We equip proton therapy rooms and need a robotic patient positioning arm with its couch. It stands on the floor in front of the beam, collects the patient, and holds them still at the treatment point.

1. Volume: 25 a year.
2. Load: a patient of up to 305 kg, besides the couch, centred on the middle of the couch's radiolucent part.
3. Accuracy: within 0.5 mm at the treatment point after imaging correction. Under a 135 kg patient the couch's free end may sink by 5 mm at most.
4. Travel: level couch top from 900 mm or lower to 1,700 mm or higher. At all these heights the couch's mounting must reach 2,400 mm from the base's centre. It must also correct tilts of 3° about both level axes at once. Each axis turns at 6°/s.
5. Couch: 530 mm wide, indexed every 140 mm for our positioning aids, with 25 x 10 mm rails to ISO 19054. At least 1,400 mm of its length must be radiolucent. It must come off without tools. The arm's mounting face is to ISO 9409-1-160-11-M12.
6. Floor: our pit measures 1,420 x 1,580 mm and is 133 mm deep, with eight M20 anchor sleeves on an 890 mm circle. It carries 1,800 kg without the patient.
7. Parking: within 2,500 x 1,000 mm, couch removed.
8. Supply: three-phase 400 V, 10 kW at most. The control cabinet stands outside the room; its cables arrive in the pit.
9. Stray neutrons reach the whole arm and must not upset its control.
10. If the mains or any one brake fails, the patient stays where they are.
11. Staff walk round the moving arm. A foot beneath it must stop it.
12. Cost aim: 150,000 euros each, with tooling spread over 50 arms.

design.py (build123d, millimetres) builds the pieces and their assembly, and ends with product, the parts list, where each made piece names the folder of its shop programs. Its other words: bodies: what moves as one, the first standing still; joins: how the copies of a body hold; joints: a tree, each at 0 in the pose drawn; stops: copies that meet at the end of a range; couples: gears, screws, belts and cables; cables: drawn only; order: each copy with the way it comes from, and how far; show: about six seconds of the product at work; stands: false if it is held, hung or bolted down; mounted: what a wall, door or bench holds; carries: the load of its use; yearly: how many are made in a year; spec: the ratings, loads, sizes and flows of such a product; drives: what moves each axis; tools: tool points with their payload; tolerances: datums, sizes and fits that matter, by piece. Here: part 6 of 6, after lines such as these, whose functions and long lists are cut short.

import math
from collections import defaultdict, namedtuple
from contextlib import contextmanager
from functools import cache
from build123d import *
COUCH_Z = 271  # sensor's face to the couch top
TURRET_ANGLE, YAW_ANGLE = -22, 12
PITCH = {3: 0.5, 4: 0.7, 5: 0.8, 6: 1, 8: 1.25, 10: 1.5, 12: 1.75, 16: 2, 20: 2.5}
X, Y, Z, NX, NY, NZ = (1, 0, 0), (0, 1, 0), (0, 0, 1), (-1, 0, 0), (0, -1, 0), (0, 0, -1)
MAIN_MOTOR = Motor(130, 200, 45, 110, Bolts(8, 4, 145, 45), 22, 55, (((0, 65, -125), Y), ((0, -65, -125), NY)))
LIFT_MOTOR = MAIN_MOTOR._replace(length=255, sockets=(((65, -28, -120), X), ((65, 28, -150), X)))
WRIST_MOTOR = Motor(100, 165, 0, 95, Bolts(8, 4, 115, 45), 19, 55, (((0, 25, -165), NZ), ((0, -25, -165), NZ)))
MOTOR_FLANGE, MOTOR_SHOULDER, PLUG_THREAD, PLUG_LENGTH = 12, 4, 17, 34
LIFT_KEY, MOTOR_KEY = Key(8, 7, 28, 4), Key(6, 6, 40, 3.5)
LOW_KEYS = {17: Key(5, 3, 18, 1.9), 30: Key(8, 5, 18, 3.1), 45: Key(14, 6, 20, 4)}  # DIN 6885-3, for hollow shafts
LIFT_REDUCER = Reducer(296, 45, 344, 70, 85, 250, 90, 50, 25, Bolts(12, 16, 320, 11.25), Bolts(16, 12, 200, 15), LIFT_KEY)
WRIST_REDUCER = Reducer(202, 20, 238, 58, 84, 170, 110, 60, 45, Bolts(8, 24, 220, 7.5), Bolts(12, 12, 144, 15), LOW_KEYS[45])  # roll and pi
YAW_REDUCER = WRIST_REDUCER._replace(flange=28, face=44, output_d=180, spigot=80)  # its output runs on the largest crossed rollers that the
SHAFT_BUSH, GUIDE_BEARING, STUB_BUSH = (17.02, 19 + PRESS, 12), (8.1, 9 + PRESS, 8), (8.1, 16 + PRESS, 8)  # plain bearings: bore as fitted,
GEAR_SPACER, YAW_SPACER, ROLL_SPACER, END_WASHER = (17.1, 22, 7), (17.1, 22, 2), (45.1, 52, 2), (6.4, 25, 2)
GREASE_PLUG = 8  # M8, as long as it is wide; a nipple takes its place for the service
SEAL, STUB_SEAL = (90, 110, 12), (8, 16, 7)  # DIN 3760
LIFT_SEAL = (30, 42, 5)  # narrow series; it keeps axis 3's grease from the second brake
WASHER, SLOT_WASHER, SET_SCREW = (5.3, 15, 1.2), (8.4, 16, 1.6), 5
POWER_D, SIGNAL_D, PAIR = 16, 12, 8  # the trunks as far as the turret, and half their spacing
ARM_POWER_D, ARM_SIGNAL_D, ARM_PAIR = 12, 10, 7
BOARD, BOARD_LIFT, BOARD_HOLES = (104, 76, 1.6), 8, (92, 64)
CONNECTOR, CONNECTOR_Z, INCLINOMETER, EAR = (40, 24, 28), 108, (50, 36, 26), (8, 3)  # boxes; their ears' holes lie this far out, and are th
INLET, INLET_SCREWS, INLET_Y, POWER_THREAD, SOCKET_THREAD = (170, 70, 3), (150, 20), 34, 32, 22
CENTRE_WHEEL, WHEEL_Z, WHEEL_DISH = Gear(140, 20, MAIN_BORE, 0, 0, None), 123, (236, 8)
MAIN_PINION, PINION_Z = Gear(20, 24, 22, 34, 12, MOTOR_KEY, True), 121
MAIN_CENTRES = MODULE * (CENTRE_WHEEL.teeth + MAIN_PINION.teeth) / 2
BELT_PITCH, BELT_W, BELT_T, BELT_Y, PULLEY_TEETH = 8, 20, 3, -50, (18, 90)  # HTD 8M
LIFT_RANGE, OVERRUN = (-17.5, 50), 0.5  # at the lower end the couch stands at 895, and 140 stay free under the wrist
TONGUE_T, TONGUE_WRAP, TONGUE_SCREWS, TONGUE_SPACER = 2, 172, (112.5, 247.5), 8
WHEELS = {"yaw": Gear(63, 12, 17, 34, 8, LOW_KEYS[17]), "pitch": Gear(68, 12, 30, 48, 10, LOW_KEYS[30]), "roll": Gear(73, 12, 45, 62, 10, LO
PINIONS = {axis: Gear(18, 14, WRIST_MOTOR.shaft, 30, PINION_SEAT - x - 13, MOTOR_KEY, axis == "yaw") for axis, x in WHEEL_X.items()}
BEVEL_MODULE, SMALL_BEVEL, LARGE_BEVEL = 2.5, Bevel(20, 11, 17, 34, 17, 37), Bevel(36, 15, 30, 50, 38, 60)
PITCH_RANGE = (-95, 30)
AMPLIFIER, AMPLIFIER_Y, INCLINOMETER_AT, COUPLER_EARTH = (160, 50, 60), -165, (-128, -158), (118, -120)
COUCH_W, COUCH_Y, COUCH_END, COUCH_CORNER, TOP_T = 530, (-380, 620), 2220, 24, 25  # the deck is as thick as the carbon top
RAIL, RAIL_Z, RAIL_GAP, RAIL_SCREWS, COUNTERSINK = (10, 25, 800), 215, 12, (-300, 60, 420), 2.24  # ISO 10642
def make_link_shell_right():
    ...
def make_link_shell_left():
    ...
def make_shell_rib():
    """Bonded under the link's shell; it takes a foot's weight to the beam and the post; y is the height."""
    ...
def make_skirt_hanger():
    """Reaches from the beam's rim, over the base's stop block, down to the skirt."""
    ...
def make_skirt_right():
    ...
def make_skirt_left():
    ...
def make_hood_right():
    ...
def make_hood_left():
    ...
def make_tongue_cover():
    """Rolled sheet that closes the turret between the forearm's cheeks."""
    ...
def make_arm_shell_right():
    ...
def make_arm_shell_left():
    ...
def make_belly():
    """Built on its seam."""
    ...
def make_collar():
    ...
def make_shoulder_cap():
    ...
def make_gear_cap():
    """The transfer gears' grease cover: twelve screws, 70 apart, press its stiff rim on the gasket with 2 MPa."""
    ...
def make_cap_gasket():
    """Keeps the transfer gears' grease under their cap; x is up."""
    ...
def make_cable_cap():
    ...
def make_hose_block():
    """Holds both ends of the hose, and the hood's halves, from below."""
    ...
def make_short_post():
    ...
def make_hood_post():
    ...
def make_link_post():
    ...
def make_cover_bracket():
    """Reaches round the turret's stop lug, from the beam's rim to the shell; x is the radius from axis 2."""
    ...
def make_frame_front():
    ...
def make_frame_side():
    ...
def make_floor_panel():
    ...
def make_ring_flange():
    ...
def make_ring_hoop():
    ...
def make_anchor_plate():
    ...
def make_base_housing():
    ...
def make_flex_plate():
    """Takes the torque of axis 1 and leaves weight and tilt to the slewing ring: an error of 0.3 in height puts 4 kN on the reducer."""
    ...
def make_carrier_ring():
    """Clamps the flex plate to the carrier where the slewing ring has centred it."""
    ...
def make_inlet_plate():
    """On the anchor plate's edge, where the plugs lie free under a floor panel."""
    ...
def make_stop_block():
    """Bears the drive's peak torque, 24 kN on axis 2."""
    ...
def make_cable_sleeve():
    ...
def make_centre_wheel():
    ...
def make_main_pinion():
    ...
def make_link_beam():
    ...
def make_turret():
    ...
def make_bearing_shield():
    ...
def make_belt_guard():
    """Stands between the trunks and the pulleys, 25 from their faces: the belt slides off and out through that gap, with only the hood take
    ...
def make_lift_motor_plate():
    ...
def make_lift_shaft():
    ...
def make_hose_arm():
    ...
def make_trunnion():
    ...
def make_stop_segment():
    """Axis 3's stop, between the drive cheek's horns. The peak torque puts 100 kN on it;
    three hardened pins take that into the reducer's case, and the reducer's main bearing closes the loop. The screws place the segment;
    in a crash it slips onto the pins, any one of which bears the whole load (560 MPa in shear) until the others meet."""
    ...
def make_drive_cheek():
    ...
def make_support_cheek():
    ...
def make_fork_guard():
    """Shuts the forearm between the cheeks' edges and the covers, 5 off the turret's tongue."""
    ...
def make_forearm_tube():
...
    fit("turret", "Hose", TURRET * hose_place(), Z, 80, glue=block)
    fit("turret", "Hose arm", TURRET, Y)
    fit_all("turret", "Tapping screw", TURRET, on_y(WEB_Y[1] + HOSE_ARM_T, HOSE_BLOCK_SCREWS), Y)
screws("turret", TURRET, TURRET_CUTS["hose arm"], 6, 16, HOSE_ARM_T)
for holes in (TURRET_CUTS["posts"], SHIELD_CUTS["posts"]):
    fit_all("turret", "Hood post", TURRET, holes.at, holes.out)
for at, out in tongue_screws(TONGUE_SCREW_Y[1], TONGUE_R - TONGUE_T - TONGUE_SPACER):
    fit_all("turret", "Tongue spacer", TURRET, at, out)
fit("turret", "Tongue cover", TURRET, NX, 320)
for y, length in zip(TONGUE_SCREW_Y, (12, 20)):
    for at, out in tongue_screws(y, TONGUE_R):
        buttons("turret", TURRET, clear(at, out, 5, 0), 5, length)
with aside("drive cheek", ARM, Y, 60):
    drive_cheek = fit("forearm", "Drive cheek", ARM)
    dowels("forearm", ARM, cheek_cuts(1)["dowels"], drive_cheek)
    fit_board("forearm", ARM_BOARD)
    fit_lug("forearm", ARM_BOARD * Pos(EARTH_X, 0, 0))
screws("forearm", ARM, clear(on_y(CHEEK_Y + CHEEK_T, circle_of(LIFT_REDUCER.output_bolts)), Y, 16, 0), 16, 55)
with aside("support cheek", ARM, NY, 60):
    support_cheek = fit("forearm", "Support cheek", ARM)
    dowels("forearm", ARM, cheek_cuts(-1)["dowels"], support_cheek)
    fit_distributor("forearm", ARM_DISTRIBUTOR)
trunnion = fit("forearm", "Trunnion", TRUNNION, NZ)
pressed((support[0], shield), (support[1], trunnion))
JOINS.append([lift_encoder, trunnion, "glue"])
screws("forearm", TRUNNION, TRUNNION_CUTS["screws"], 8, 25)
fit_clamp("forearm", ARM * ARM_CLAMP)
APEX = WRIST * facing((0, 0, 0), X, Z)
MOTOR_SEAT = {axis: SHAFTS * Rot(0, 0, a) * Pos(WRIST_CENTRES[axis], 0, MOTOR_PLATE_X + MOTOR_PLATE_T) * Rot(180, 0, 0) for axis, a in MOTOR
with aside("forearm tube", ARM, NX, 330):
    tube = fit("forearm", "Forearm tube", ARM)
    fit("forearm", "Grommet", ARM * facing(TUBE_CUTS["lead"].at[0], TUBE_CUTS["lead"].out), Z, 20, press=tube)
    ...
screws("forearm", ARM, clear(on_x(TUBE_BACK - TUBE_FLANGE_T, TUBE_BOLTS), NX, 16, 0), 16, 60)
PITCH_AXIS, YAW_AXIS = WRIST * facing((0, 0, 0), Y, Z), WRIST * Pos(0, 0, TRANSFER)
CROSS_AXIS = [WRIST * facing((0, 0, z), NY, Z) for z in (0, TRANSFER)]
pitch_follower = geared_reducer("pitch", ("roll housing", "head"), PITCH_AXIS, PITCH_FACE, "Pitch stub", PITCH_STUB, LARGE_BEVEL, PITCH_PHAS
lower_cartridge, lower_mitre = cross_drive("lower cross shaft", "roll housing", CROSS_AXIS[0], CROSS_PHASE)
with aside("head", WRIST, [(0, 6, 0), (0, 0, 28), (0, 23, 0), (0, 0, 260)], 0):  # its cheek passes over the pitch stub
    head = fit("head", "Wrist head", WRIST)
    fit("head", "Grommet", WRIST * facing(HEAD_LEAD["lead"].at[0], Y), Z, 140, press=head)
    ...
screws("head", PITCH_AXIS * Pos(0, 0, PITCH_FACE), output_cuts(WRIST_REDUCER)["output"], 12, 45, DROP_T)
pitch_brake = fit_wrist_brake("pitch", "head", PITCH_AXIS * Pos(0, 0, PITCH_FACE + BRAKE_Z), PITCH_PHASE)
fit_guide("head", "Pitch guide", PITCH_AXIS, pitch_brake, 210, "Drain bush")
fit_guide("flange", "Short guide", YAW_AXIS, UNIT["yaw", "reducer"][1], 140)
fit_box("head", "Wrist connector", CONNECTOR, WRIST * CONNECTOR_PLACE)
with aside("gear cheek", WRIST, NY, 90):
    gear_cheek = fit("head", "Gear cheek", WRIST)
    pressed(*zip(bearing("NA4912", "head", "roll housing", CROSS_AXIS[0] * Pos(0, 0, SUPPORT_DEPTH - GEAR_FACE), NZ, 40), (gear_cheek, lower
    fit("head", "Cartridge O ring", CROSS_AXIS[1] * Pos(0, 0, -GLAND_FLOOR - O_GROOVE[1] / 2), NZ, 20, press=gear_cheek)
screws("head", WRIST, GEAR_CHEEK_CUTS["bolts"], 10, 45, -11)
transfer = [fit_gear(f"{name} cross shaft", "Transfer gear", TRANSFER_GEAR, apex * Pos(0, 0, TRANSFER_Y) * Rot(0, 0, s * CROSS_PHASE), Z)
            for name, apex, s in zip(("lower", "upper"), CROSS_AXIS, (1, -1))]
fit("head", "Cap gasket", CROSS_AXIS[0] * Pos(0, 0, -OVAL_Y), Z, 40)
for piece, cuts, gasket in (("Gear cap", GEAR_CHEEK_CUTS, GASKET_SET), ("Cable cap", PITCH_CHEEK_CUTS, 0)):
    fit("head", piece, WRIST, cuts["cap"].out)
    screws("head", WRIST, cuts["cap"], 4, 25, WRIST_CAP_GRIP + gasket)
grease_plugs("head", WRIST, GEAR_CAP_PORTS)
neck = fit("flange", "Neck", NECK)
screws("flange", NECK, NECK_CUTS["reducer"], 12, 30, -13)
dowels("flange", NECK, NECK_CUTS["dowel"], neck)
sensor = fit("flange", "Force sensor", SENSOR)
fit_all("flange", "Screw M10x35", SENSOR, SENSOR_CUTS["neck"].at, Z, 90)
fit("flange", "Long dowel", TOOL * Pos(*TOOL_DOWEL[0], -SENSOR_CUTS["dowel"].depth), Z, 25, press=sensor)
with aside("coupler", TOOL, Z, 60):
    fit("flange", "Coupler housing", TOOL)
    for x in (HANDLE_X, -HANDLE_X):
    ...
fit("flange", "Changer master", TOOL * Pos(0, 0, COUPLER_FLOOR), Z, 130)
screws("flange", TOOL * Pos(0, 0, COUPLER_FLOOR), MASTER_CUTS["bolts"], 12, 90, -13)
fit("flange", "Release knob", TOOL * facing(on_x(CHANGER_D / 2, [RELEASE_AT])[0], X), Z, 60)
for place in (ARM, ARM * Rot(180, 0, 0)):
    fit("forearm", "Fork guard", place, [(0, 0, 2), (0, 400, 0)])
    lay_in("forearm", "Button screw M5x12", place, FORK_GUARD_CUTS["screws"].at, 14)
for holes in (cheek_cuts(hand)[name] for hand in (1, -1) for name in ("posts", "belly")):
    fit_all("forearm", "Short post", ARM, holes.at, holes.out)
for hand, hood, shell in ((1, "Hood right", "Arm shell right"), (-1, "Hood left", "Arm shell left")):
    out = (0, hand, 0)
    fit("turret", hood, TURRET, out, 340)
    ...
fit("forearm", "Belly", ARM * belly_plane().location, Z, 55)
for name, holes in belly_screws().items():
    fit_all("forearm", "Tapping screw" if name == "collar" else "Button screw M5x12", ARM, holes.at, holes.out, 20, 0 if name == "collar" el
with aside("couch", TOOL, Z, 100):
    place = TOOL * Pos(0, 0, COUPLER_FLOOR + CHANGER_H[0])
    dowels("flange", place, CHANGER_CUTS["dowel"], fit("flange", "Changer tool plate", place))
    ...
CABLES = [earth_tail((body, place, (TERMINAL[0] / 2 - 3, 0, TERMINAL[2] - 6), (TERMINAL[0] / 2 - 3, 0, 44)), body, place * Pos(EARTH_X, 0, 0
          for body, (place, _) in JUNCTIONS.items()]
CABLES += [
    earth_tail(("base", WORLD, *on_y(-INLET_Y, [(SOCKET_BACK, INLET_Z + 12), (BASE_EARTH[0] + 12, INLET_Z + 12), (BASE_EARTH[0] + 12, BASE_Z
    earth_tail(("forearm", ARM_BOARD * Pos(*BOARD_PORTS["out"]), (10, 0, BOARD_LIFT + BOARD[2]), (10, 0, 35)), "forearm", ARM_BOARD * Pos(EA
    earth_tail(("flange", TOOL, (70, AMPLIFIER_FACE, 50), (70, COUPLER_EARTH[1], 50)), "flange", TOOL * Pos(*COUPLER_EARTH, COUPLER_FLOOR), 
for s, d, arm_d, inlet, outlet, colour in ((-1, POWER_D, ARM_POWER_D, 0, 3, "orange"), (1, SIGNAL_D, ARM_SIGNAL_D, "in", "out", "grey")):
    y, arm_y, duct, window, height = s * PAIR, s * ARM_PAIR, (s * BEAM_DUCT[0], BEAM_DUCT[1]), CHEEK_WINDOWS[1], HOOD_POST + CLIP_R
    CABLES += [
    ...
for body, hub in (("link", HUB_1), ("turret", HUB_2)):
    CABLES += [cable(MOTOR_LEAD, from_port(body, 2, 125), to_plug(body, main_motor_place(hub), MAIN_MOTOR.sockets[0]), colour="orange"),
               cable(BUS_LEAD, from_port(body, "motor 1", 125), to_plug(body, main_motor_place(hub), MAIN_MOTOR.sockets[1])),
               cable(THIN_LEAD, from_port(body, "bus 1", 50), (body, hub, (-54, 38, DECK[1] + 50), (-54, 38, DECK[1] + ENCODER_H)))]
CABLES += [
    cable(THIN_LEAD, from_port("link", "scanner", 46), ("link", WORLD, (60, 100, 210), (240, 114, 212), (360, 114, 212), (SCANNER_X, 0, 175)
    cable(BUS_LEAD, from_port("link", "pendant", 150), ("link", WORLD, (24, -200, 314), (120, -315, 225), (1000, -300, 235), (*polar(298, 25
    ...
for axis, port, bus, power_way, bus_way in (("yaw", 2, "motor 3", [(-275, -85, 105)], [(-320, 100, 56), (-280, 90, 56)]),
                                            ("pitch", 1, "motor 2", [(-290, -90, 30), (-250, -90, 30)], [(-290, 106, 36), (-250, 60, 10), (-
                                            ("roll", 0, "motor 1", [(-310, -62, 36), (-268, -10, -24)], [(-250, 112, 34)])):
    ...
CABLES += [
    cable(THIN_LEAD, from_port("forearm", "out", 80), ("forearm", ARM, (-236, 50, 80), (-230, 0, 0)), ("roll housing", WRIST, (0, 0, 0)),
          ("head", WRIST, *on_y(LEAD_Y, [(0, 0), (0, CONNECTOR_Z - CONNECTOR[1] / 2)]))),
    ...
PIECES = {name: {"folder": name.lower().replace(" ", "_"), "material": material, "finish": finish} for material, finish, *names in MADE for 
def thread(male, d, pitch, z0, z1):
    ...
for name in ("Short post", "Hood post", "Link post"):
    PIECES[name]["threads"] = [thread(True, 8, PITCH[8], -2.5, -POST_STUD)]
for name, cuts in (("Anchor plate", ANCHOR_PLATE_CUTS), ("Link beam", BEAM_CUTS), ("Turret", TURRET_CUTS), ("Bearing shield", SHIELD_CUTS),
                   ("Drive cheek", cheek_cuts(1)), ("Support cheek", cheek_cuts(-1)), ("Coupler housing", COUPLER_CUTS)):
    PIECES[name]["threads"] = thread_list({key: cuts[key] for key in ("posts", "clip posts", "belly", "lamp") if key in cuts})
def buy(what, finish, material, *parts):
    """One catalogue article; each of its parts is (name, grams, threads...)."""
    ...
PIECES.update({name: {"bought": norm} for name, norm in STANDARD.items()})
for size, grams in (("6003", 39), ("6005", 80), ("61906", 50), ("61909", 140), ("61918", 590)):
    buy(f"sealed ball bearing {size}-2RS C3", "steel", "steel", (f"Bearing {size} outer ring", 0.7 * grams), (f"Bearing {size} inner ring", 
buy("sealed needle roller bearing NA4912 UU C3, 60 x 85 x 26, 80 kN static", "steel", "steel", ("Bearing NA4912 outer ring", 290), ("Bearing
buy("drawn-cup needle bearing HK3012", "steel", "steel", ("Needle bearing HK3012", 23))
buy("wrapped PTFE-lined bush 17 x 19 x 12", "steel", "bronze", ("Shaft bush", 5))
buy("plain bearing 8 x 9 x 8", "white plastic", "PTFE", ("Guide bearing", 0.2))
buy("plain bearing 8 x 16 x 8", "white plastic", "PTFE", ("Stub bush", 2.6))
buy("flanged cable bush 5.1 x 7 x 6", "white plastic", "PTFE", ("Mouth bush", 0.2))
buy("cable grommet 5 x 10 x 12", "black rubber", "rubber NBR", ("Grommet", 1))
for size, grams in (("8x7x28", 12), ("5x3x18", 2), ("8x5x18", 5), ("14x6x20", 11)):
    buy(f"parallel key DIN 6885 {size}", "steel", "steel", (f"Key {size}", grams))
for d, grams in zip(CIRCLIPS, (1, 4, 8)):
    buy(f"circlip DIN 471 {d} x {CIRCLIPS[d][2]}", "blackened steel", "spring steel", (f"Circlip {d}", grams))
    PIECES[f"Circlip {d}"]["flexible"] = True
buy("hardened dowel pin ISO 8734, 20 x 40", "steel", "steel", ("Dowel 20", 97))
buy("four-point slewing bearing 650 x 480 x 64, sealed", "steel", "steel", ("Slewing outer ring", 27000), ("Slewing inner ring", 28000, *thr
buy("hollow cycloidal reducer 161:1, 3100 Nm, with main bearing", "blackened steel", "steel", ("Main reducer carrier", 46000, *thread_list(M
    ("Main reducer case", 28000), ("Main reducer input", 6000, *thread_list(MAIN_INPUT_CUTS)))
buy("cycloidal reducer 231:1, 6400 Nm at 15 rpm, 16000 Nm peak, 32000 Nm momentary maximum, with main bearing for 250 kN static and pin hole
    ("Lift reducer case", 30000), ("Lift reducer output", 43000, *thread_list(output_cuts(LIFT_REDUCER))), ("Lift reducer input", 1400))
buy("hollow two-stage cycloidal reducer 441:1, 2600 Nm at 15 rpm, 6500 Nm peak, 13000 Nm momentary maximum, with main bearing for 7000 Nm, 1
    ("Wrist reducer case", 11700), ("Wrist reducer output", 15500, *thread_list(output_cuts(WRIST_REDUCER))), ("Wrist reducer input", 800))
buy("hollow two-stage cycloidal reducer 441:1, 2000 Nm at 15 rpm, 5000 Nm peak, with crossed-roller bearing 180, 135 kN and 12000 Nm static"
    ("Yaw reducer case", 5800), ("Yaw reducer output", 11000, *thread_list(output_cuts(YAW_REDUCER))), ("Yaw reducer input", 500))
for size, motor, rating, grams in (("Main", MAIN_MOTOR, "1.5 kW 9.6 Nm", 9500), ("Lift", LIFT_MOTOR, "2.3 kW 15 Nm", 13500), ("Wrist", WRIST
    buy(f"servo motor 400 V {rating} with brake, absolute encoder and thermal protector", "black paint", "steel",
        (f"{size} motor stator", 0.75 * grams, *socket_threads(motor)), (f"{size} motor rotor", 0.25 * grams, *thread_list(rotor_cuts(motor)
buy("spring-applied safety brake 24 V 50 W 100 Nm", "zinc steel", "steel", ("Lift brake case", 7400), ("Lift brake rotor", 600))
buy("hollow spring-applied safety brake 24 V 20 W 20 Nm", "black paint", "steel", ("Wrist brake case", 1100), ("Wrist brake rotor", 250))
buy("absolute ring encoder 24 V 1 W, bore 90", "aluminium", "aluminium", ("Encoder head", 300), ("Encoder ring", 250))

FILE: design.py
for name, teeth, bore, grams in (("Small pulley", PULLEY_TEETH[0], LIFT_MOTOR.shaft, 75), ("Large pulley", PULLEY_TEETH[1], LIFT_REDUCER.bore, 1900)):
    buy(f"timing pulley HTD 8M-{BELT_W}, {teeth} teeth, bore {bore}", "aluminium", "aluminium", (name, grams, *thread_list(pulley_cuts(teeth, bore))))
for name, gear, grams in (("Small mitre gear", SMALL_BEVEL, 170), ("Large mitre gear", LARGE_BEVEL, 500)):
    buy(f"mitre gear, module {BEVEL_MODULE}, {gear.teeth} teeth, hardened", "blackened steel", "steel", (name, grams, *thread_list(bevel_cuts(gear))))
buy(f"high-torque timing belt HTD 1000-8M-{BELT_W}, for a pull of 1400 N", "black rubber", "rubber CR", ("Belt", 115))  # the peak torque pulls with 780 N
buy("radial shaft seal 90 x 110 x 12", "black rubber", "rubber NBR", ("Lip seal", 60))
buy("radial shaft seal 30 x 42 x 5", "black rubber", "rubber NBR", ("Lift seal", 8))
buy("radial shaft seal 8 x 16 x 7", "black rubber", "rubber NBR", ("Stub seal", 2))
buy("polyurethane buffer pad 40 x 28 x 5, 92 Shore A", "#b5742a rubber", "rubber PU", ("Stop pad", 7))
buy("round polyurethane buffer 20 x 8, 92 Shore A", "#b5742a rubber", "rubber PU", ("Buffer", 3))
buy("corrugated conduit NW 29", "black plastic", "PA6", ("Hose", 60))
buy("large washer ISO 7093, M5", "zinc steel", "steel", ("Washer", 1.5))
buy("ground spacer sleeve 30 x 35 x 21", "steel", "steel", ("Thrust sleeve", 40))
for name, (bore, d, length), grams in (("Gear spacer", GEAR_SPACER, 8), ("Yaw spacer", YAW_SPACER, 2), ("Roll spacer", ROLL_SPACER, 8)):
    buy(f"ground spacer ring {bore:.0f} x {d} x {length}", "steel", "steel", (name, grams))
buy("large washer 6.4 x 25 x 2", "zinc steel", "steel", ("End washer", 7))
for name, ((_, power), (_, signal)) in (("Base cable clamp", TRUNKS), ("Forearm cable clamp", ARM_TRUNKS)):
    buy(f"twin cable clamp {power} and {signal}, strain relief", "black plastic", "PA6", (name, 24))
buy(f"flat twin cable clamp {ARM_POWER_D} and {ARM_SIGNAL_D}", "black plastic", "PA6", ("Flat clamp", 14))
for name, d in (("Power clip", POWER_D), ("Signal clip", SIGNAL_D)):
    buy(f"rubber-lined P-clip for a {d} mm cable, strain relief", "zinc steel", "steel", (name, 12))
buy("earth lug M5, 6 mm2, with toothed lock washer", "tin", "copper", ("Earth lug", 5))
buy("spacer 3.4 x 6 x 8", "white plastic", "PA6", ("Board spacer", 0.2))
buy("spacer 5.5 x 10 x 8", "aluminium", "aluminium", ("Tongue spacer", 1))
buy("spacer 9 x 16 x 12", "stainless steel", "stainless steel", ("Rail spacer", 13))
buy("keyed cable plug M17, 630 V 20 A", "nickel", "brass", ("Plug", 45, thread(False, PLUG_THREAD, 1, 0, 10.5)))
for name, d, rating, grams in (("Power socket", POWER_THREAD, "25 poles and earth, 630 V 16 A", 150), ("Signal socket", POWER_THREAD, "24 poles, 60 V 8 A", 140),
                               ("Socket", SOCKET_THREAD, "8 poles, 60 V 8 A", 70)):
    buy(f"keyed panel socket M{d}, {rating}", "nickel", "brass", (name, grams, thread(True, d, 1.5, 0, -20)))
for name, d in (("Power socket nut", POWER_THREAD), ("Socket nut", SOCKET_THREAD)):
    buy(f"lock nut M{d} x 1.5", "nickel", "brass", (name, d / 2, thread(False, d, 1.5, 0, -5)))
buy("three-way plug connector, 6 poles and earth, crimp contacts, 60 V 5 A", "grey plastic", "PA6", ("Wrist connector", 30))
buy("pluggable terminal block, coded, 630 V 32 A", "grey plastic", "PA6", ("Power distributor", 120))
buy("safety laser scanner 24 V 5 W, two OSSD outputs", "black plastic", "aluminium", ("Scanner", 700, *thread_list(SCANNER_CUTS)))
buy("six-axis force and torque sensor, 15 kN, 6000 Nm, overload 18000 Nm", "stainless steel", "stainless steel", ("Force sensor", 7000, *thread_list(SENSOR_CUTS)))
buy("strain-gauge amplifier with fieldbus, 24 V 4 W", "aluminium", "aluminium", ("Amplifier", 450))
buy("two-axis inclinometer with yaw-rate gyro and fieldbus, 24 V 1 W", "black plastic", "aluminium", ("Inclinometer", 110))
buy("LED indicator lamp M8, 24 V 0.3 W", "white plastic", "PC", ("Lamp", 5, thread(True, 8, PITCH[8], 0, -14)))
buy("electric tool changer 24 V 25 W, 500 kg, 7000 Nm, with earth contact and manual release", "aluminium", "aluminium", ("Changer master", 6500),
    ("Changer tool plate", 4500, *thread_list(CHANGER_CUTS)), ("Release knob", 200))
buy("bow handle 80 x 10, M4", "chrome", "steel", ("Handle", 70, *thread_list(HANDLE_CUTS)))
buy("radiolucent carbon-fibre lattice beam 28 x 110, with solid root", "#b9c4c4 plastic", "carbon fibre", ("Lattice beam", 4200))
buy("radiolucent carbon-fibre couch top 530 x 1600, indexed", "#30393c plastic", "carbon fibre", ("Couch top", 8000))
PIECES["Release knob"]["finish"] = "black plastic"

MAIN_RATIO, LIFT_RATIO, WRIST_RATIO = 161, 231, 441
PATIENT_KG, PATIENT_Y = 305, (COUCH_Y[1] + COUCH_END) / 2
# The patient and the couch put up to 5100 Nm on roll or pitch and 12500 Nm on axis 3; on yaw 4500 Nm, were the couch stood on its edge.
# On, moves, frame, axis, range, rated and peak torque. Motor x gears x reducer x efficiency give 9.6 x 7 x 161 x 0.78 = 8400 for axes 1 and 2,
# 15 x 5 x 231 x 0.78 = 13500 for axis 3, 4.8 x 4.06 x 442 x 0.71 = 6100 for roll, 4.8 x 3.78 x 441 x 0.69 = 5500 for pitch, 4.8 x 3.5 x 441 x 0.65 = 4800 for yaw.
# No axis turns faster than 1 rpm, where a reducer has its rated life at 2.25 times its torque for 15 rpm. The drives limit the peak to the reducers'.
# Axes 1 to 3 have buffered stops; the controller limits the wrist, and checks it against the coupler's inclinometer.
AXES = {"base": ("base", "link", HUB_1, Z, (-170, 170), 3100, 6000),
        "turret": ("link", "turret", HUB_2, Z, (-170 - TURRET_ANGLE, 170 - TURRET_ANGLE), 3100, 6000),
        "shoulder": ("turret", "forearm", ARM, Y, LIFT_RANGE, 13500, 16000),
        "roll": ("forearm", "roll housing", WRIST, X, (-180, 180), 5500, 6500),
        "pitch": ("roll housing", "head", WRIST, Y, PITCH_RANGE, 5500, 6500),
        "yaw": ("head", "flange", WRIST, Z, (-180 - YAW_ANGLE, 180 - YAW_ANGLE), 4500, 5000)}
# each turns about the z of its frame
SPINDLES = {"base input": ("link", HUB_1), "base rotor": ("link", HUB_1 * Pos(MAIN_CENTRES, 0, 0)),
            "turret input": ("turret", HUB_2), "turret rotor": ("turret", HUB_2 * Pos(MAIN_CENTRES, 0, 0)),
            "shoulder input": ("turret", LIFT_AXIS), "shoulder rotor": ("turret", LIFT_MOTOR_PLACE * Rot(180, 0, 0)),
            "roll input": ("forearm", APEX), "pitch shaft": ("roll housing", APEX), "yaw shaft": ("roll housing", APEX),
            **{f"{axis} rotor": ("forearm", seat * Rot(180, 0, 0)) for axis, seat in MOTOR_SEAT.items()},
            "pitch input": ("roll housing", PITCH_AXIS), "lower cross shaft": ("roll housing", CROSS_AXIS[0]), "upper cross shaft": ("head", CROSS_AXIS[1]),
            "yaw input": ("head", YAW_AXIS)}


def couple(follows, drive, ratio, between, **more):
    return {"follows": follows, "drive": drive, "ratio": ratio, "between": between, **more}


WRIST_STAGES = {axis: -wheel.teeth / PINIONS[axis].teeth for axis, wheel in WHEELS.items()}
COUPLES = [
    *[couple(f"{axis} input", axis, ratio, UNIT[axis, "reducer"], unit=True)
      for axis, ratio in zip(AXES, (MAIN_RATIO, MAIN_RATIO, -LIFT_RATIO, WRIST_RATIO + 1, -WRIST_RATIO, -WRIST_RATIO))],
    *[couple(f"{axis} rotor", f"{axis} input", -CENTRE_WHEEL.teeth / MAIN_PINION.teeth, UNIT[axis, "gears"]) for axis in ("base", "turret")],
    {"follows": "shoulder rotor", "drive": "shoulder input", "between": UNIT["shoulder", "gears"], "belt": "Belt-1"},
    couple("roll rotor", "roll input", WRIST_STAGES["roll"], UNIT["roll", "gears"]),
    couple("pitch shaft", "pitch input", -1, [pitch_driver, pitch_follower]),
    couple("upper cross shaft", "yaw input", -1, [upper_mitre, yaw_follower]),
    couple("lower cross shaft", "upper cross shaft", -1, transfer),
    couple("yaw shaft", "lower cross shaft", -1, [yaw_driver, lower_mitre]),
    *[couple(f"{axis} rotor", f"{axis} shaft", WRIST_STAGES[axis], UNIT[axis, "gears"]) for axis in ("pitch", "yaw")]]


if __name__ == "__main__":
    assembly = Compound(children=[
        *[place * make_anchor_plate() for place in PLACES["Anchor plate"]],  # Anchor plate
        *[place * make_base_housing() for place in PLACES["Base housing"]],  # Base housing
        *[place * make_dowel(10, 30) for place in PLACES["Dowel 10"]],  # Dowel 10
        *[place * make_cable_clamp(TRUNKS) for place in PLACES["Base cable clamp"]],  # Base cable clamp
        *[place * make_flex_plate() for place in PLACES["Flex plate"]],  # Flex plate
        *[place * make_slewing_outer_ring() for place in PLACES["Slewing outer ring"]],  # Slewing outer ring
        *[place * make_slewing_inner_ring() for place in PLACES["Slewing inner ring"]],  # Slewing inner ring
        *[place * make_stop_block() for place in PLACES["Stop block"]],  # Stop block
        *[place * make_stop_pad() for place in PLACES["Stop pad"]],  # Stop pad
        *[place * make_link_beam() for place in PLACES["Link beam"]],  # Link beam
        *[place * make_main_reducer_carrier() for place in PLACES["Main reducer carrier"]],  # Main reducer carrier
        *[place * make_main_reducer_case() for place in PLACES["Main reducer case"]],  # Main reducer case
        *[place * make_main_reducer_input() for place in PLACES["Main reducer input"]],  # Main reducer input
        *[place * make_o_ring(O_RINGS["Main O ring"]) for place in PLACES["Main O ring"]],  # Main O ring
        *[place * make_centre_wheel() for place in PLACES["Centre wheel"]],  # Centre wheel
        *[place * make_o_ring(O_RINGS["Sleeve O ring"]) for place in PLACES["Sleeve O ring"]],  # Sleeve O ring
        *[place * make_cable_sleeve() for place in PLACES["Cable sleeve"]],  # Cable sleeve
        *[place * make_lip_seal(SEAL) for place in PLACES["Lip seal"]],  # Lip seal
        *[place * make_encoder_head() for place in PLACES["Encoder head"]],  # Encoder head
        *[place * make_encoder_ring() for place in PLACES["Encoder ring"]],  # Encoder ring
        *[place * make_motor_stator(MAIN_MOTOR) for place in PLACES["Main motor stator"]],  # Main motor stator
        *[place * make_motor_rotor(MAIN_MOTOR) for place in PLACES["Main motor rotor"]],  # Main motor rotor
        *[place * make_main_pinion() for place in PLACES["Main pinion"]],  # Main pinion
        *[place * make_set_screw(SET_SCREW) for place in PLACES["Set screw"]],  # Set screw
        *[place * make_plug() for place in PLACES["Plug"]],  # Plug
        *[place * make_spacer(3, BOARD_LIFT) for place in PLACES["Board spacer"]],  # Board spacer
        *[place * make_junction_board() for place in PLACES["Junction board"]],  # Junction board
        *[place * make_power_distributor() for place in PLACES["Power distributor"]],  # Power distributor
        *[place * make_earth_lug() for place in PLACES["Earth lug"]],  # Earth lug
        *[place * make_set_screw(GREASE_PLUG) for place in PLACES["Grease plug"]],  # Grease plug
        *[place * make_carrier_ring() for place in PLACES["Carrier ring"]],  # Carrier ring
        *[place * make_cover_bracket() for place in PLACES["Cover bracket"]],  # Cover bracket
        *[place * make_skirt_hanger() for place in PLACES["Skirt hanger"]],  # Skirt hanger
        *[place * make_clinch_nut() for place in PLACES["Clinch nut"]],  # Clinch nut
        *[place * make_turret() for place in PLACES["Turret"]],  # Turret
        *[place * make_skirt_right() for place in PLACES["Skirt right"]],  # Skirt right
        *[place * make_skirt_left() for place in PLACES["Skirt left"]],  # Skirt left
        *[place * make_inlet_plate() for place in PLACES["Inlet plate"]],  # Inlet plate
        *[place * make_socket(POWER_THREAD, (9, 17)) for place in PLACES["Power socket"]],  # Power socket
        *[place * make_socket_nut(POWER_THREAD) for place in PLACES["Power socket nut"]],  # Power socket nut
        *[place * make_socket(POWER_THREAD, (8, 16)) for place in PLACES["Signal socket"]],  # Signal socket
        *[place * make_short_post() for place in PLACES["Short post"]],  # Short post
        *[place * make_frame_front() for place in PLACES["Frame front"]],  # Frame front
        *[place * make_frame_side() for place in PLACES["Frame side"]],  # Frame side
        *[place * make_floor_panel() for place in PLACES["Floor panel"]],  # Floor panel
        *[place * make_ring_flange() for place in PLACES["Ring flange"]],  # Ring flange
        *[place * make_ring_hoop() for place in PLACES["Ring hoop"]],  # Ring hoop
        *[place * make_scanner() for place in PLACES["Scanner"]],  # Scanner
        *[place * make_washer(WASHER) for place in PLACES["Washer"]],  # Washer
        *[place * make_hood_post() for place in PLACES["Hood post"]],  # Hood post
        *[place * make_cable_clip(POWER_D) for place in PLACES["Power clip"]],  # Power clip
        *[place * make_cable_clip(SIGNAL_D) for place in PLACES["Signal clip"]],  # Signal clip
        *[place * make_link_post() for place in PLACES["Link post"]],  # Link post
        *[place * make_link_shell_right() for place in PLACES["Link shell right"]],  # Link shell right
        *[place * make_shell_rib() for place in PLACES["Shell rib"]],  # Shell rib
        *[place * make_link_shell_left() for place in PLACES["Link shell left"]],  # Link shell left
        *[place * make_socket(SOCKET_THREAD, (8,)) for place in PLACES["Socket"]],  # Socket
        *[place * make_socket_nut(SOCKET_THREAD) for place in PLACES["Socket nut"]],  # Socket nut
        *[place * make_bearing_ring("6005", True) for place in PLACES["Bearing 6005 outer ring"]],  # Bearing 6005 outer ring
        *[place * make_bearing_ring("6005", False) for place in PLACES["Bearing 6005 inner ring"]],  # Bearing 6005 inner ring
        *[place * make_lift_shaft() for place in PLACES["Lift shaft"]],  # Lift shaft
        *[place * make_lip_seal(LIFT_SEAL) for place in PLACES["Lift seal"]],  # Lift seal
        *[place * make_key(LIFT_KEY) for place in PLACES["Key 8x7x28"]],  # Key 8x7x28
        *[place * make_reducer_case(LIFT_REDUCER) for place in PLACES["Lift reducer case"]],  # Lift reducer case
        *[place * make_reducer_output(LIFT_REDUCER) for place in PLACES["Lift reducer output"]],  # Lift reducer output
        *[place * make_reducer_input(LIFT_REDUCER) for place in PLACES["Lift reducer input"]],  # Lift reducer input
        *[place * make_o_ring(O_RINGS["Lift O ring"]) for place in PLACES["Lift O ring"]],  # Lift O ring
        *[place * make_stop_segment() for place in PLACES["Stop segment"]],  # Stop segment
        *[place * make_lift_brake_case() for place in PLACES["Lift brake case"]],  # Lift brake case
        *[place * make_lift_brake_rotor() for place in PLACES["Lift brake rotor"]],  # Lift brake rotor
        *[place * make_pulley(PULLEY_TEETH[1], LIFT_REDUCER.bore, LIFT_KEY) for place in PLACES["Large pulley"]],  # Large pulley
        *[place * make_lift_motor_plate() for place in PLACES["Lift motor plate"]],  # Lift motor plate
        *[place * make_motor_stator(LIFT_MOTOR) for place in PLACES["Lift motor stator"]],  # Lift motor stator
        *[place * make_motor_rotor(LIFT_MOTOR) for place in PLACES["Lift motor rotor"]],  # Lift motor rotor
        *[place * make_pulley(PULLEY_TEETH[0], LIFT_MOTOR.shaft, MOTOR_KEY) for place in PLACES["Small pulley"]],  # Small pulley
        *[place * make_belt() for place in PLACES["Belt"]],  # Belt
        *[place * make_washer(SLOT_WASHER) for place in PLACES["Slot washer"]],  # Slot washer
        *[place * make_dowel(12, 30) for place in PLACES["Dowel 12"]],  # Dowel 12
        *[place * make_bearing_shield() for place in PLACES["Bearing shield"]],  # Bearing shield
        *[place * make_flat_clamp() for place in PLACES["Flat clamp"]],  # Flat clamp
        *[place * make_belt_guard() for place in PLACES["Belt guard"]],  # Belt guard
        *[place * make_bearing_ring("61918", True) for place in PLACES["Bearing 61918 outer ring"]],  # Bearing 61918 outer ring
        *[place * make_bearing_ring("61918", False) for place in PLACES["Bearing 61918 inner ring"]],  # Bearing 61918 inner ring
        *[place * make_hose_block() for place in PLACES["Hose block"]],  # Hose block
        *[place * make_hose() for place in PLACES["Hose"]],  # Hose
        *[place * make_hose_arm() for place in PLACES["Hose arm"]],  # Hose arm
        *[place * make_tapping_screw() for place in PLACES["Tapping screw"]],  # Tapping screw
        *[place * make_spacer(5, TONGUE_SPACER) for place in PLACES["Tongue spacer"]],  # Tongue spacer
        *[place * make_tongue_cover() for place in PLACES["Tongue cover"]],  # Tongue cover
        *[place * make_drive_cheek() for place in PLACES["Drive cheek"]],  # Drive cheek
        *[place * make_support_cheek() for place in PLACES["Support cheek"]],  # Support cheek
        *[place * make_buffer() for place in PLACES["Buffer"]],  # Buffer
        *[place * make_trunnion() for place in PLACES["Trunnion"]],  # Trunnion
        *[place * make_cable_clamp(ARM_TRUNKS) for place in PLACES["Forearm cable clamp"]],  # Forearm cable clamp
        *[place * make_forearm_tube() for place in PLACES["Forearm tube"]],  # Forearm tube
        *[place * make_grommet() for place in PLACES["Grommet"]],  # Grommet
        *[place * make_collar() for place in PLACES["Collar"]],  # Collar
        *[place * make_roll_housing() for place in PLACES["Roll housing"]],  # Roll housing
        *[place * make_bearing_ring("61906", True) for place in PLACES["Bearing 61906 outer ring"]],  # Bearing 61906 outer ring
        *[place * make_bearing_ring("61906", False) for place in PLACES["Bearing 61906 inner ring"]],  # Bearing 61906 inner ring
        *[place * make_reducer_case(WRIST_REDUCER) for place in PLACES["Wrist reducer case"]],  # Wrist reducer case
        *[place * make_reducer_output(WRIST_REDUCER) for place in PLACES["Wrist reducer output"]],  # Wrist reducer output
        *[place * make_reducer_input(WRIST_REDUCER) for place in PLACES["Wrist reducer input"]],  # Wrist reducer input
        *[place * make_o_ring(O_RINGS["Wrist O ring"]) for place in PLACES["Wrist O ring"]],  # Wrist O ring

        *[place * make_wrist_brake_case() for place in PLACES["Wrist brake case"]],  # Wrist brake case
        *[place * make_wrist_brake_rotor() for place in PLACES["Wrist brake rotor"]],  # Wrist brake rotor
        *[place * make_roll_shaft() for place in PLACES["Roll shaft"]],  # Roll shaft
        *[place * make_needle_bearing("HK3012") for place in PLACES["Needle bearing HK3012"]],  # Needle bearing HK3012
        *[place * make_circlip(45) for place in PLACES["Circlip 45"]],  # Circlip 45
        *[place * make_key(LOW_KEYS[45]) for place in PLACES["Key 14x6x20"]],  # Key 14x6x20
        *[place * make_bulkhead() for place in PLACES["Bulkhead"]],  # Bulkhead
        *[place * make_bearing_ring("61909", True) for place in PLACES["Bearing 61909 outer ring"]],  # Bearing 61909 outer ring
        *[place * make_bearing_ring("61909", False) for place in PLACES["Bearing 61909 inner ring"]],  # Bearing 61909 inner ring
        *[place * make_washer(ROLL_SPACER) for place in PLACES["Roll spacer"]],  # Roll spacer
        *[place * make_roll_wheel() for place in PLACES["Roll wheel"]],  # Roll wheel
        *[place * make_pitch_shaft() for place in PLACES["Pitch shaft"]],  # Pitch shaft
        *[place * make_plain_bearing(SHAFT_BUSH) for place in PLACES["Shaft bush"]],  # Shaft bush
        *[place * make_circlip(30) for place in PLACES["Circlip 30"]],  # Circlip 30
        *[place * make_key(LOW_KEYS[30]) for place in PLACES["Key 8x5x18"]],  # Key 8x5x18
        *[place * make_thrust_sleeve() for place in PLACES["Thrust sleeve"]],  # Thrust sleeve
        *[place * make_mitre_gear(LARGE_BEVEL) for place in PLACES["Large mitre gear"]],  # Large mitre gear
        *[place * make_pitch_wheel() for place in PLACES["Pitch wheel"]],  # Pitch wheel
        *[place * make_yaw_shaft() for place in PLACES["Yaw shaft"]],  # Yaw shaft
        *[place * make_plain_bearing(GUIDE_BEARING) for place in PLACES["Guide bearing"]],  # Guide bearing
        *[place * make_circlip(17) for place in PLACES["Circlip 17"]],  # Circlip 17
        *[place * make_key(LOW_KEYS[17]) for place in PLACES["Key 5x3x18"]],  # Key 5x3x18
        *[place * make_mitre_gear(SMALL_BEVEL) for place in PLACES["Small mitre gear"]],  # Small mitre gear
        *[place * make_yaw_wheel() for place in PLACES["Yaw wheel"]],  # Yaw wheel
        *[place * make_washer(YAW_SPACER) for place in PLACES["Yaw spacer"]],  # Yaw spacer
        *[place * make_motor_plate() for place in PLACES["Motor plate"]],  # Motor plate
        *[place * make_bearing_ring("6003", True) for place in PLACES["Bearing 6003 outer ring"]],  # Bearing 6003 outer ring
        *[place * make_bearing_ring("6003", False) for place in PLACES["Bearing 6003 inner ring"]],  # Bearing 6003 inner ring
        *[place * make_motor_stator(WRIST_MOTOR) for place in PLACES["Wrist motor stator"]],  # Wrist motor stator
        *[place * make_motor_rotor(WRIST_MOTOR) for place in PLACES["Wrist motor rotor"]],  # Wrist motor rotor
        *[place * make_wrist_pinion() for place in PLACES["Wrist pinion"]],  # Wrist pinion
        *[place * make_pitch_pinion() for place in PLACES["Pitch pinion"]],  # Pitch pinion
        *[place * make_washer(END_WASHER) for place in PLACES["End washer"]],  # End washer
        *[place * make_roll_pinion() for place in PLACES["Roll pinion"]],  # Roll pinion
        *[place * make_guide_bush() for place in PLACES["Guide bush"]],  # Guide bush
        *[place * make_long_guide() for place in PLACES["Long guide"]],  # Long guide
        *[place * make_mouth_bush() for place in PLACES["Mouth bush"]],  # Mouth bush
        *[place * make_pitch_stub() for place in PLACES["Pitch stub"]],  # Pitch stub
        *[place * make_plain_bearing(STUB_BUSH) for place in PLACES["Stub bush"]],  # Stub bush
        *[place * make_lip_seal(STUB_SEAL) for place in PLACES["Stub seal"]],  # Stub seal
        *[place * make_long_shroud() for place in PLACES["Long shroud"]],  # Long shroud
        *[place * make_cartridge() for place in PLACES["Cartridge"]],  # Cartridge
        *[place * make_cross_shaft() for place in PLACES["Cross shaft"]],  # Cross shaft
        *[place * make_washer(GEAR_SPACER) for place in PLACES["Gear spacer"]],  # Gear spacer
        *[place * make_wrist_head() for place in PLACES["Wrist head"]],  # Wrist head
        *[place * make_reducer_case(YAW_REDUCER) for place in PLACES["Yaw reducer case"]],  # Yaw reducer case
        *[place * make_reducer_output(YAW_REDUCER) for place in PLACES["Yaw reducer output"]],  # Yaw reducer output
        *[place * make_reducer_input(YAW_REDUCER) for place in PLACES["Yaw reducer input"]],  # Yaw reducer input
        *[place * make_yaw_stub() for place in PLACES["Yaw stub"]],  # Yaw stub
        *[place * make_shroud() for place in PLACES["Shroud"]],  # Shroud
        *[place * make_dowel(20, 40) for place in PLACES["Dowel 20"]],  # Dowel 20
        *[place * make_pitch_cheek() for place in PLACES["Pitch cheek"]],  # Pitch cheek
        *[place * make_drain_bush() for place in PLACES["Drain bush"]],  # Drain bush
        *[place * make_pitch_guide() for place in PLACES["Pitch guide"]],  # Pitch guide
        *[place * make_short_guide() for place in PLACES["Short guide"]],  # Short guide
        *[place * make_eared_box(CONNECTOR) for place in PLACES["Wrist connector"]],  # Wrist connector
        *[place * make_gear_cheek() for place in PLACES["Gear cheek"]],  # Gear cheek
        *[place * make_bearing_ring("NA4912", True) for place in PLACES["Bearing NA4912 outer ring"]],  # Bearing NA4912 outer ring
        *[place * make_bearing_ring("NA4912", False) for place in PLACES["Bearing NA4912 inner ring"]],  # Bearing NA4912 inner ring
        *[place * make_o_ring(O_RINGS["Cartridge O ring"]) for place in PLACES["Cartridge O ring"]],  # Cartridge O ring
        *[place * make_transfer_gear() for place in PLACES["Transfer gear"]],  # Transfer gear
        *[place * make_cap_gasket() for place in PLACES["Cap gasket"]],  # Cap gasket
        *[place * make_gear_cap() for place in PLACES["Gear cap"]],  # Gear cap
        *[place * make_cable_cap() for place in PLACES["Cable cap"]],  # Cable cap
        *[place * make_neck() for place in PLACES["Neck"]],  # Neck
        *[place * make_force_sensor() for place in PLACES["Force sensor"]],  # Force sensor
        *[place * make_dowel(12, 45) for place in PLACES["Long dowel"]],  # Long dowel
        *[place * make_coupler_housing() for place in PLACES["Coupler housing"]],  # Coupler housing
        *[place * make_handle() for place in PLACES["Handle"]],  # Handle
        *[place * make_eared_box(AMPLIFIER) for place in PLACES["Amplifier"]],  # Amplifier
        *[place * make_eared_box(INCLINOMETER) for place in PLACES["Inclinometer"]],  # Inclinometer
        *[place * make_lamp() for place in PLACES["Lamp"]],  # Lamp
        *[place * make_coupler_lid() for place in PLACES["Coupler lid"]],  # Coupler lid
        *[place * make_changer_master() for place in PLACES["Changer master"]],  # Changer master
        *[place * make_release_knob() for place in PLACES["Release knob"]],  # Release knob
        *[place * make_fork_guard() for place in PLACES["Fork guard"]],  # Fork guard
        *[place * make_hood_right() for place in PLACES["Hood right"]],  # Hood right
        *[place * make_arm_shell_right() for place in PLACES["Arm shell right"]],  # Arm shell right
        *[place * make_shoulder_cap() for place in PLACES["Shoulder cap"]],  # Shoulder cap
        *[place * make_hood_left() for place in PLACES["Hood left"]],  # Hood left
        *[place * make_arm_shell_left() for place in PLACES["Arm shell left"]],  # Arm shell left
        *[place * make_belly() for place in PLACES["Belly"]],  # Belly
        *[place * make_changer_tool_plate() for place in PLACES["Changer tool plate"]],  # Changer tool plate
        *[place * make_couch_adapter() for place in PLACES["Couch adapter"]],  # Couch adapter
        *[place * make_couch_base() for place in PLACES["Couch base"]],  # Couch base
        *[place * make_lattice_beam() for place in PLACES["Lattice beam"]],  # Lattice beam
        *[place * make_couch_deck() for place in PLACES["Couch deck"]],  # Couch deck
        *[place * make_couch_top() for place in PLACES["Couch top"]],  # Couch top
        *[place * make_spacer(8, RAIL_GAP) for place in PLACES["Rail spacer"]],  # Rail spacer
        *[place * make_side_rail() for place in PLACES["Side rail"]],  # Side rail
        *[place * make_button_screw(4, 8) for place in PLACES["Button screw M4x8"]],  # Button screw M4x8
        *[place * make_button_screw(5, 12) for place in PLACES["Button screw M5x12"]],  # Button screw M5x12
        *[place * make_button_screw(5, 20) for place in PLACES["Button screw M5x20"]],  # Button screw M5x20
        *[place * make_button_screw(5, 25) for place in PLACES["Button screw M5x25"]],  # Button screw M5x25
        *[place * make_button_screw(5, 50) for place in PLACES["Button screw M5x50"]],  # Button screw M5x50
        *[place * make_countersunk_screw(8, 35) for place in PLACES["Countersunk screw M8x35"]],  # Countersunk screw M8x35
        *[place * make_screw(3, 16) for place in PLACES["Screw M3x16"]],  # Screw M3x16
        *[place * make_screw(4, 12) for place in PLACES["Screw M4x12"]],  # Screw M4x12
        *[place * make_screw(4, 16) for place in PLACES["Screw M4x16"]],  # Screw M4x16
        *[place * make_screw(4, 25) for place in PLACES["Screw M4x25"]],  # Screw M4x25
        *[place * make_screw(5, 10) for place in PLACES["Screw M5x10"]],  # Screw M5x10
        *[place * make_screw(5, 12) for place in PLACES["Screw M5x12"]],  # Screw M5x12
        *[place * make_screw(5, 16) for place in PLACES["Screw M5x16"]],  # Screw M5x16
        *[place * make_screw(5, 20) for place in PLACES["Screw M5x20"]],  # Screw M5x20
        *[place * make_screw(5, 25) for place in PLACES["Screw M5x25"]],  # Screw M5x25
        *[place * make_screw(5, 30) for place in PLACES["Screw M5x30"]],  # Screw M5x30
        *[place * make_screw(6, 16) for place in PLACES["Screw M6x16"]],  # Screw M6x16
        *[place * make_screw(6, 20) for place in PLACES["Screw M6x20"]],  # Screw M6x20
        *[place * make_screw(6, 25) for place in PLACES["Screw M6x25"]],  # Screw M6x25
        *[place * make_screw(6, 55) for place in PLACES["Screw M6x55"]],  # Screw M6x55
        *[place * make_screw(8, 20) for place in PLACES["Screw M8x20"]],  # Screw M8x20
        *[place * make_screw(8, 25) for place in PLACES["Screw M8x25"]],  # Screw M8x25
        *[place * make_screw(8, 40) for place in PLACES["Screw M8x40"]],  # Screw M8x40
        *[place * make_screw(8, 45) for place in PLACES["Screw M8x45"]],  # Screw M8x45
        *[place * make_screw(8, 70) for place in PLACES["Screw M8x70"]],  # Screw M8x70
        *[place * make_screw(10, 20) for place in PLACES["Screw M10x20"]],  # Screw M10x20
        *[place * make_screw(10, 25) for place in PLACES["Screw M10x25"]],  # Screw M10x25
        *[place * make_screw(10, 35) for place in PLACES["Screw M10x35"]],  # Screw M10x35
        *[place * make_screw(10, 45) for place in PLACES["Screw M10x45"]],  # Screw M10x45
        *[place * make_screw(10, 60) for place in PLACES["Screw M10x60"]],  # Screw M10x60
        *[place * make_screw(10, 70) for place in PLACES["Screw M10x70"]],  # Screw M10x70
        *[place * make_screw(10, 140) for place in PLACES["Screw M10x140"]],  # Screw M10x140
        *[place * make_screw(12, 30) for place in PLACES["Screw M12x30"]],  # Screw M12x30
        *[place * make_screw(12, 40) for place in PLACES["Screw M12x40"]],  # Screw M12x40
        *[place * make_screw(12, 45) for place in PLACES["Screw M12x45"]],  # Screw M12x45
        *[place * make_screw(12, 50) for place in PLACES["Screw M12x50"]],  # Screw M12x50
        *[place * make_screw(12, 55) for place in PLACES["Screw M12x55"]],  # Screw M12x55
        *[place * make_screw(12, 90) for place in PLACES["Screw M12x90"]],  # Screw M12x90
        *[place * make_screw(12, 120) for place in PLACES["Screw M12x120"]],  # Screw M12x120
        *[place * make_screw(16, 40) for place in PLACES["Screw M16x40"]],  # Screw M16x40
        *[place * make_screw(16, 45) for place in PLACES["Screw M16x45"]],  # Screw M16x45
        *[place * make_screw(16, 55) for place in PLACES["Screw M16x55"]],  # Screw M16x55
        *[place * make_screw(16, 60) for place in PLACES["Screw M16x60"]],  # Screw M16x60

        *[place * make_screw(16, 70) for place in PLACES["Screw M16x70"]],  # Screw M16x70
        *[place * make_screw(20, 70) for place in PLACES["Screw M20x70"]],  # Screw M20x70
    ])

product = {
    "name": "Robotic patient positioner",
    "yearly": 25,
    "pieces": PIECES,
    "bodies": dict(BODIES),
    "joins": JOINS,  # the small dowels (m6), keys (P9), seals and clinch nuts are tight by their tolerances and drawn at nominal size
    # Matched pairs: screwed together on the bench, reamed through the first into the second, parted, cleaned and kept together.
    "tolerances": {"together": [["Couch base", "Couch deck"], ["Bearing shield", "Turret"], ["Forearm tube", "Drive cheek"], ["Forearm tube", "Support cheek"],
                                ["Gear cheek", "Wrist head"], ["Pitch cheek", "Wrist head"]]},
    # Ranges are each axis's own; where links would meet each other or the floor, as when the arm is folded, the controller keeps them apart.
    "joints": [*[{"name": name, "type": "hinge", "on": on, "moves": moves, "at": spot(frame), "axis": heading(frame, axis), "range": span}
                 for name, (on, moves, frame, axis, span, *_) in AXES.items()],
               *[{"name": name, "type": "hinge", "on": on, "moves": name, "at": spot(frame), "axis": heading(frame, Z)} for name, (on, frame) in SPINDLES.items()]],
    "stops": [{"joint": "shoulder", "at": end, "between": [drive_cheek, buffer]} for end, buffer in zip(LIFT_RANGE[::-1], buffers)],
    # The wrist is a differential: roll also turns the pitch and yaw rotors, and pitch the lower cross shaft. Each couple names its main drive only,
    # and the yaw drive goes with roll as well as with pitch
    "couples": COUPLES,
    "drives": [{"joint": name, "by": UNIT[name, "motor"], "rated": rated, "peak": peak, "speed": 6, "brake": True,
                **{"pitch": {"with": "roll"}, "yaw": {"with": "pitch"}}.get(name, {})} for name, (*_, rated, peak) in AXES.items()],
    "tools": [{"on": couch_top, "at": spot(TOOL, (0, PATIENT_Y, COUCH_Z)), "payload_kg": PATIENT_KG}],
    "carries": [{"on": [couch_top], "newtons": round(9.81 * PATIENT_KG)}],
    # Rails, all from the cabinet (mains fuses, drives, fused and buffered 24 V supply, safety relays), through the two sockets at the anchor plate's edge:
    #   power trunk, 25 cores and earth to the turret, 13 and earth beyond: six three-phase drive outputs, 400 V; 3.2 A (4 A peak) for axes 1 and 2,
    #     5.5 A (7 A) for axis 3, 2.2 A (3 A) for each wrist axis; the six motor brakes, 24 V 0.8 A each, with their return. Each link's distributor hands its motors' leads on.
    #   protective earth: a core of the power trunk and of the wrist's lead, with a tail to a lug on anchor plate, link, turret, both cheeks and coupler.
    #     Bolted faces are bare, and the changer's earth contact bonds the couch.
    #   signal trunk, through the three junction boards: 24 V 3 A, the sensors' bus, the second brakes' switched 24 V 3.8 A, and a screened pair from each
    #     motor's encoder to its drive; as far as the link's board also both stop channels and the scanner's two safety outputs.
    # Link board: axis 1's motor encoder (motor 1) and ring encoder (bus 1), floor scanner (scanner), pendant socket with the two-channel stop button (pendant).
    # Turret board: motor encoders of axes 2 and 3 (motor 1, 2), their ring encoders (bus 1, 2), axis 3's second brake (brake).
    # Forearm board: the wrist motors' encoders (motor 1 to 3), roll's second brake (brake), and the wrist's lead (out) to pitch's second brake and to the
    #   amplifier, which ends the bus and serves force sensor, inclinometer, tool changer and lamp.
    # Each stop channel and each scanner output trips the cabinet's timed safety relays (stop category 1, SS1): the drives ramp down in 0.5 s, which adds 0.06 g
    #   at the patient; at 0.6 s the relays cut the drives and drop the motor brakes, and at 0.9 s the second brakes, on axes that stand.
    #   If the mains fail, the drives ramp down on their DC link, and a buffer on the 24 V keeps that order. The drives don't start while the force sensor reads over 5500 Nm.
    "cables": CABLES,
    "order": STEPS[0],
    "show": [{"move": {"base": 35, "turret": -55, "yaw": 70}, "seconds": 1.5},
             {"move": {"shoulder": -17, "pitch": 17}, "seconds": 0.8},
             {"move": {"shoulder": 20, "pitch": -20}, "seconds": 1.2},
             {"move": {"base": 0, "turret": 0, "yaw": 0, "shoulder": 0, "pitch": 0}, "seconds": 1.5},
             {"move": {"roll": 8, "pitch": -8, "yaw": 25}, "seconds": 0.7},
             {"move": {"roll": 0, "pitch": 0, "yaw": 0}, "seconds": 0.5}],
    "stands": False,
    "mounted": MOUNTED,
    "spec": {"grams": 1400000, "volts": 400, "watts": 8300}}
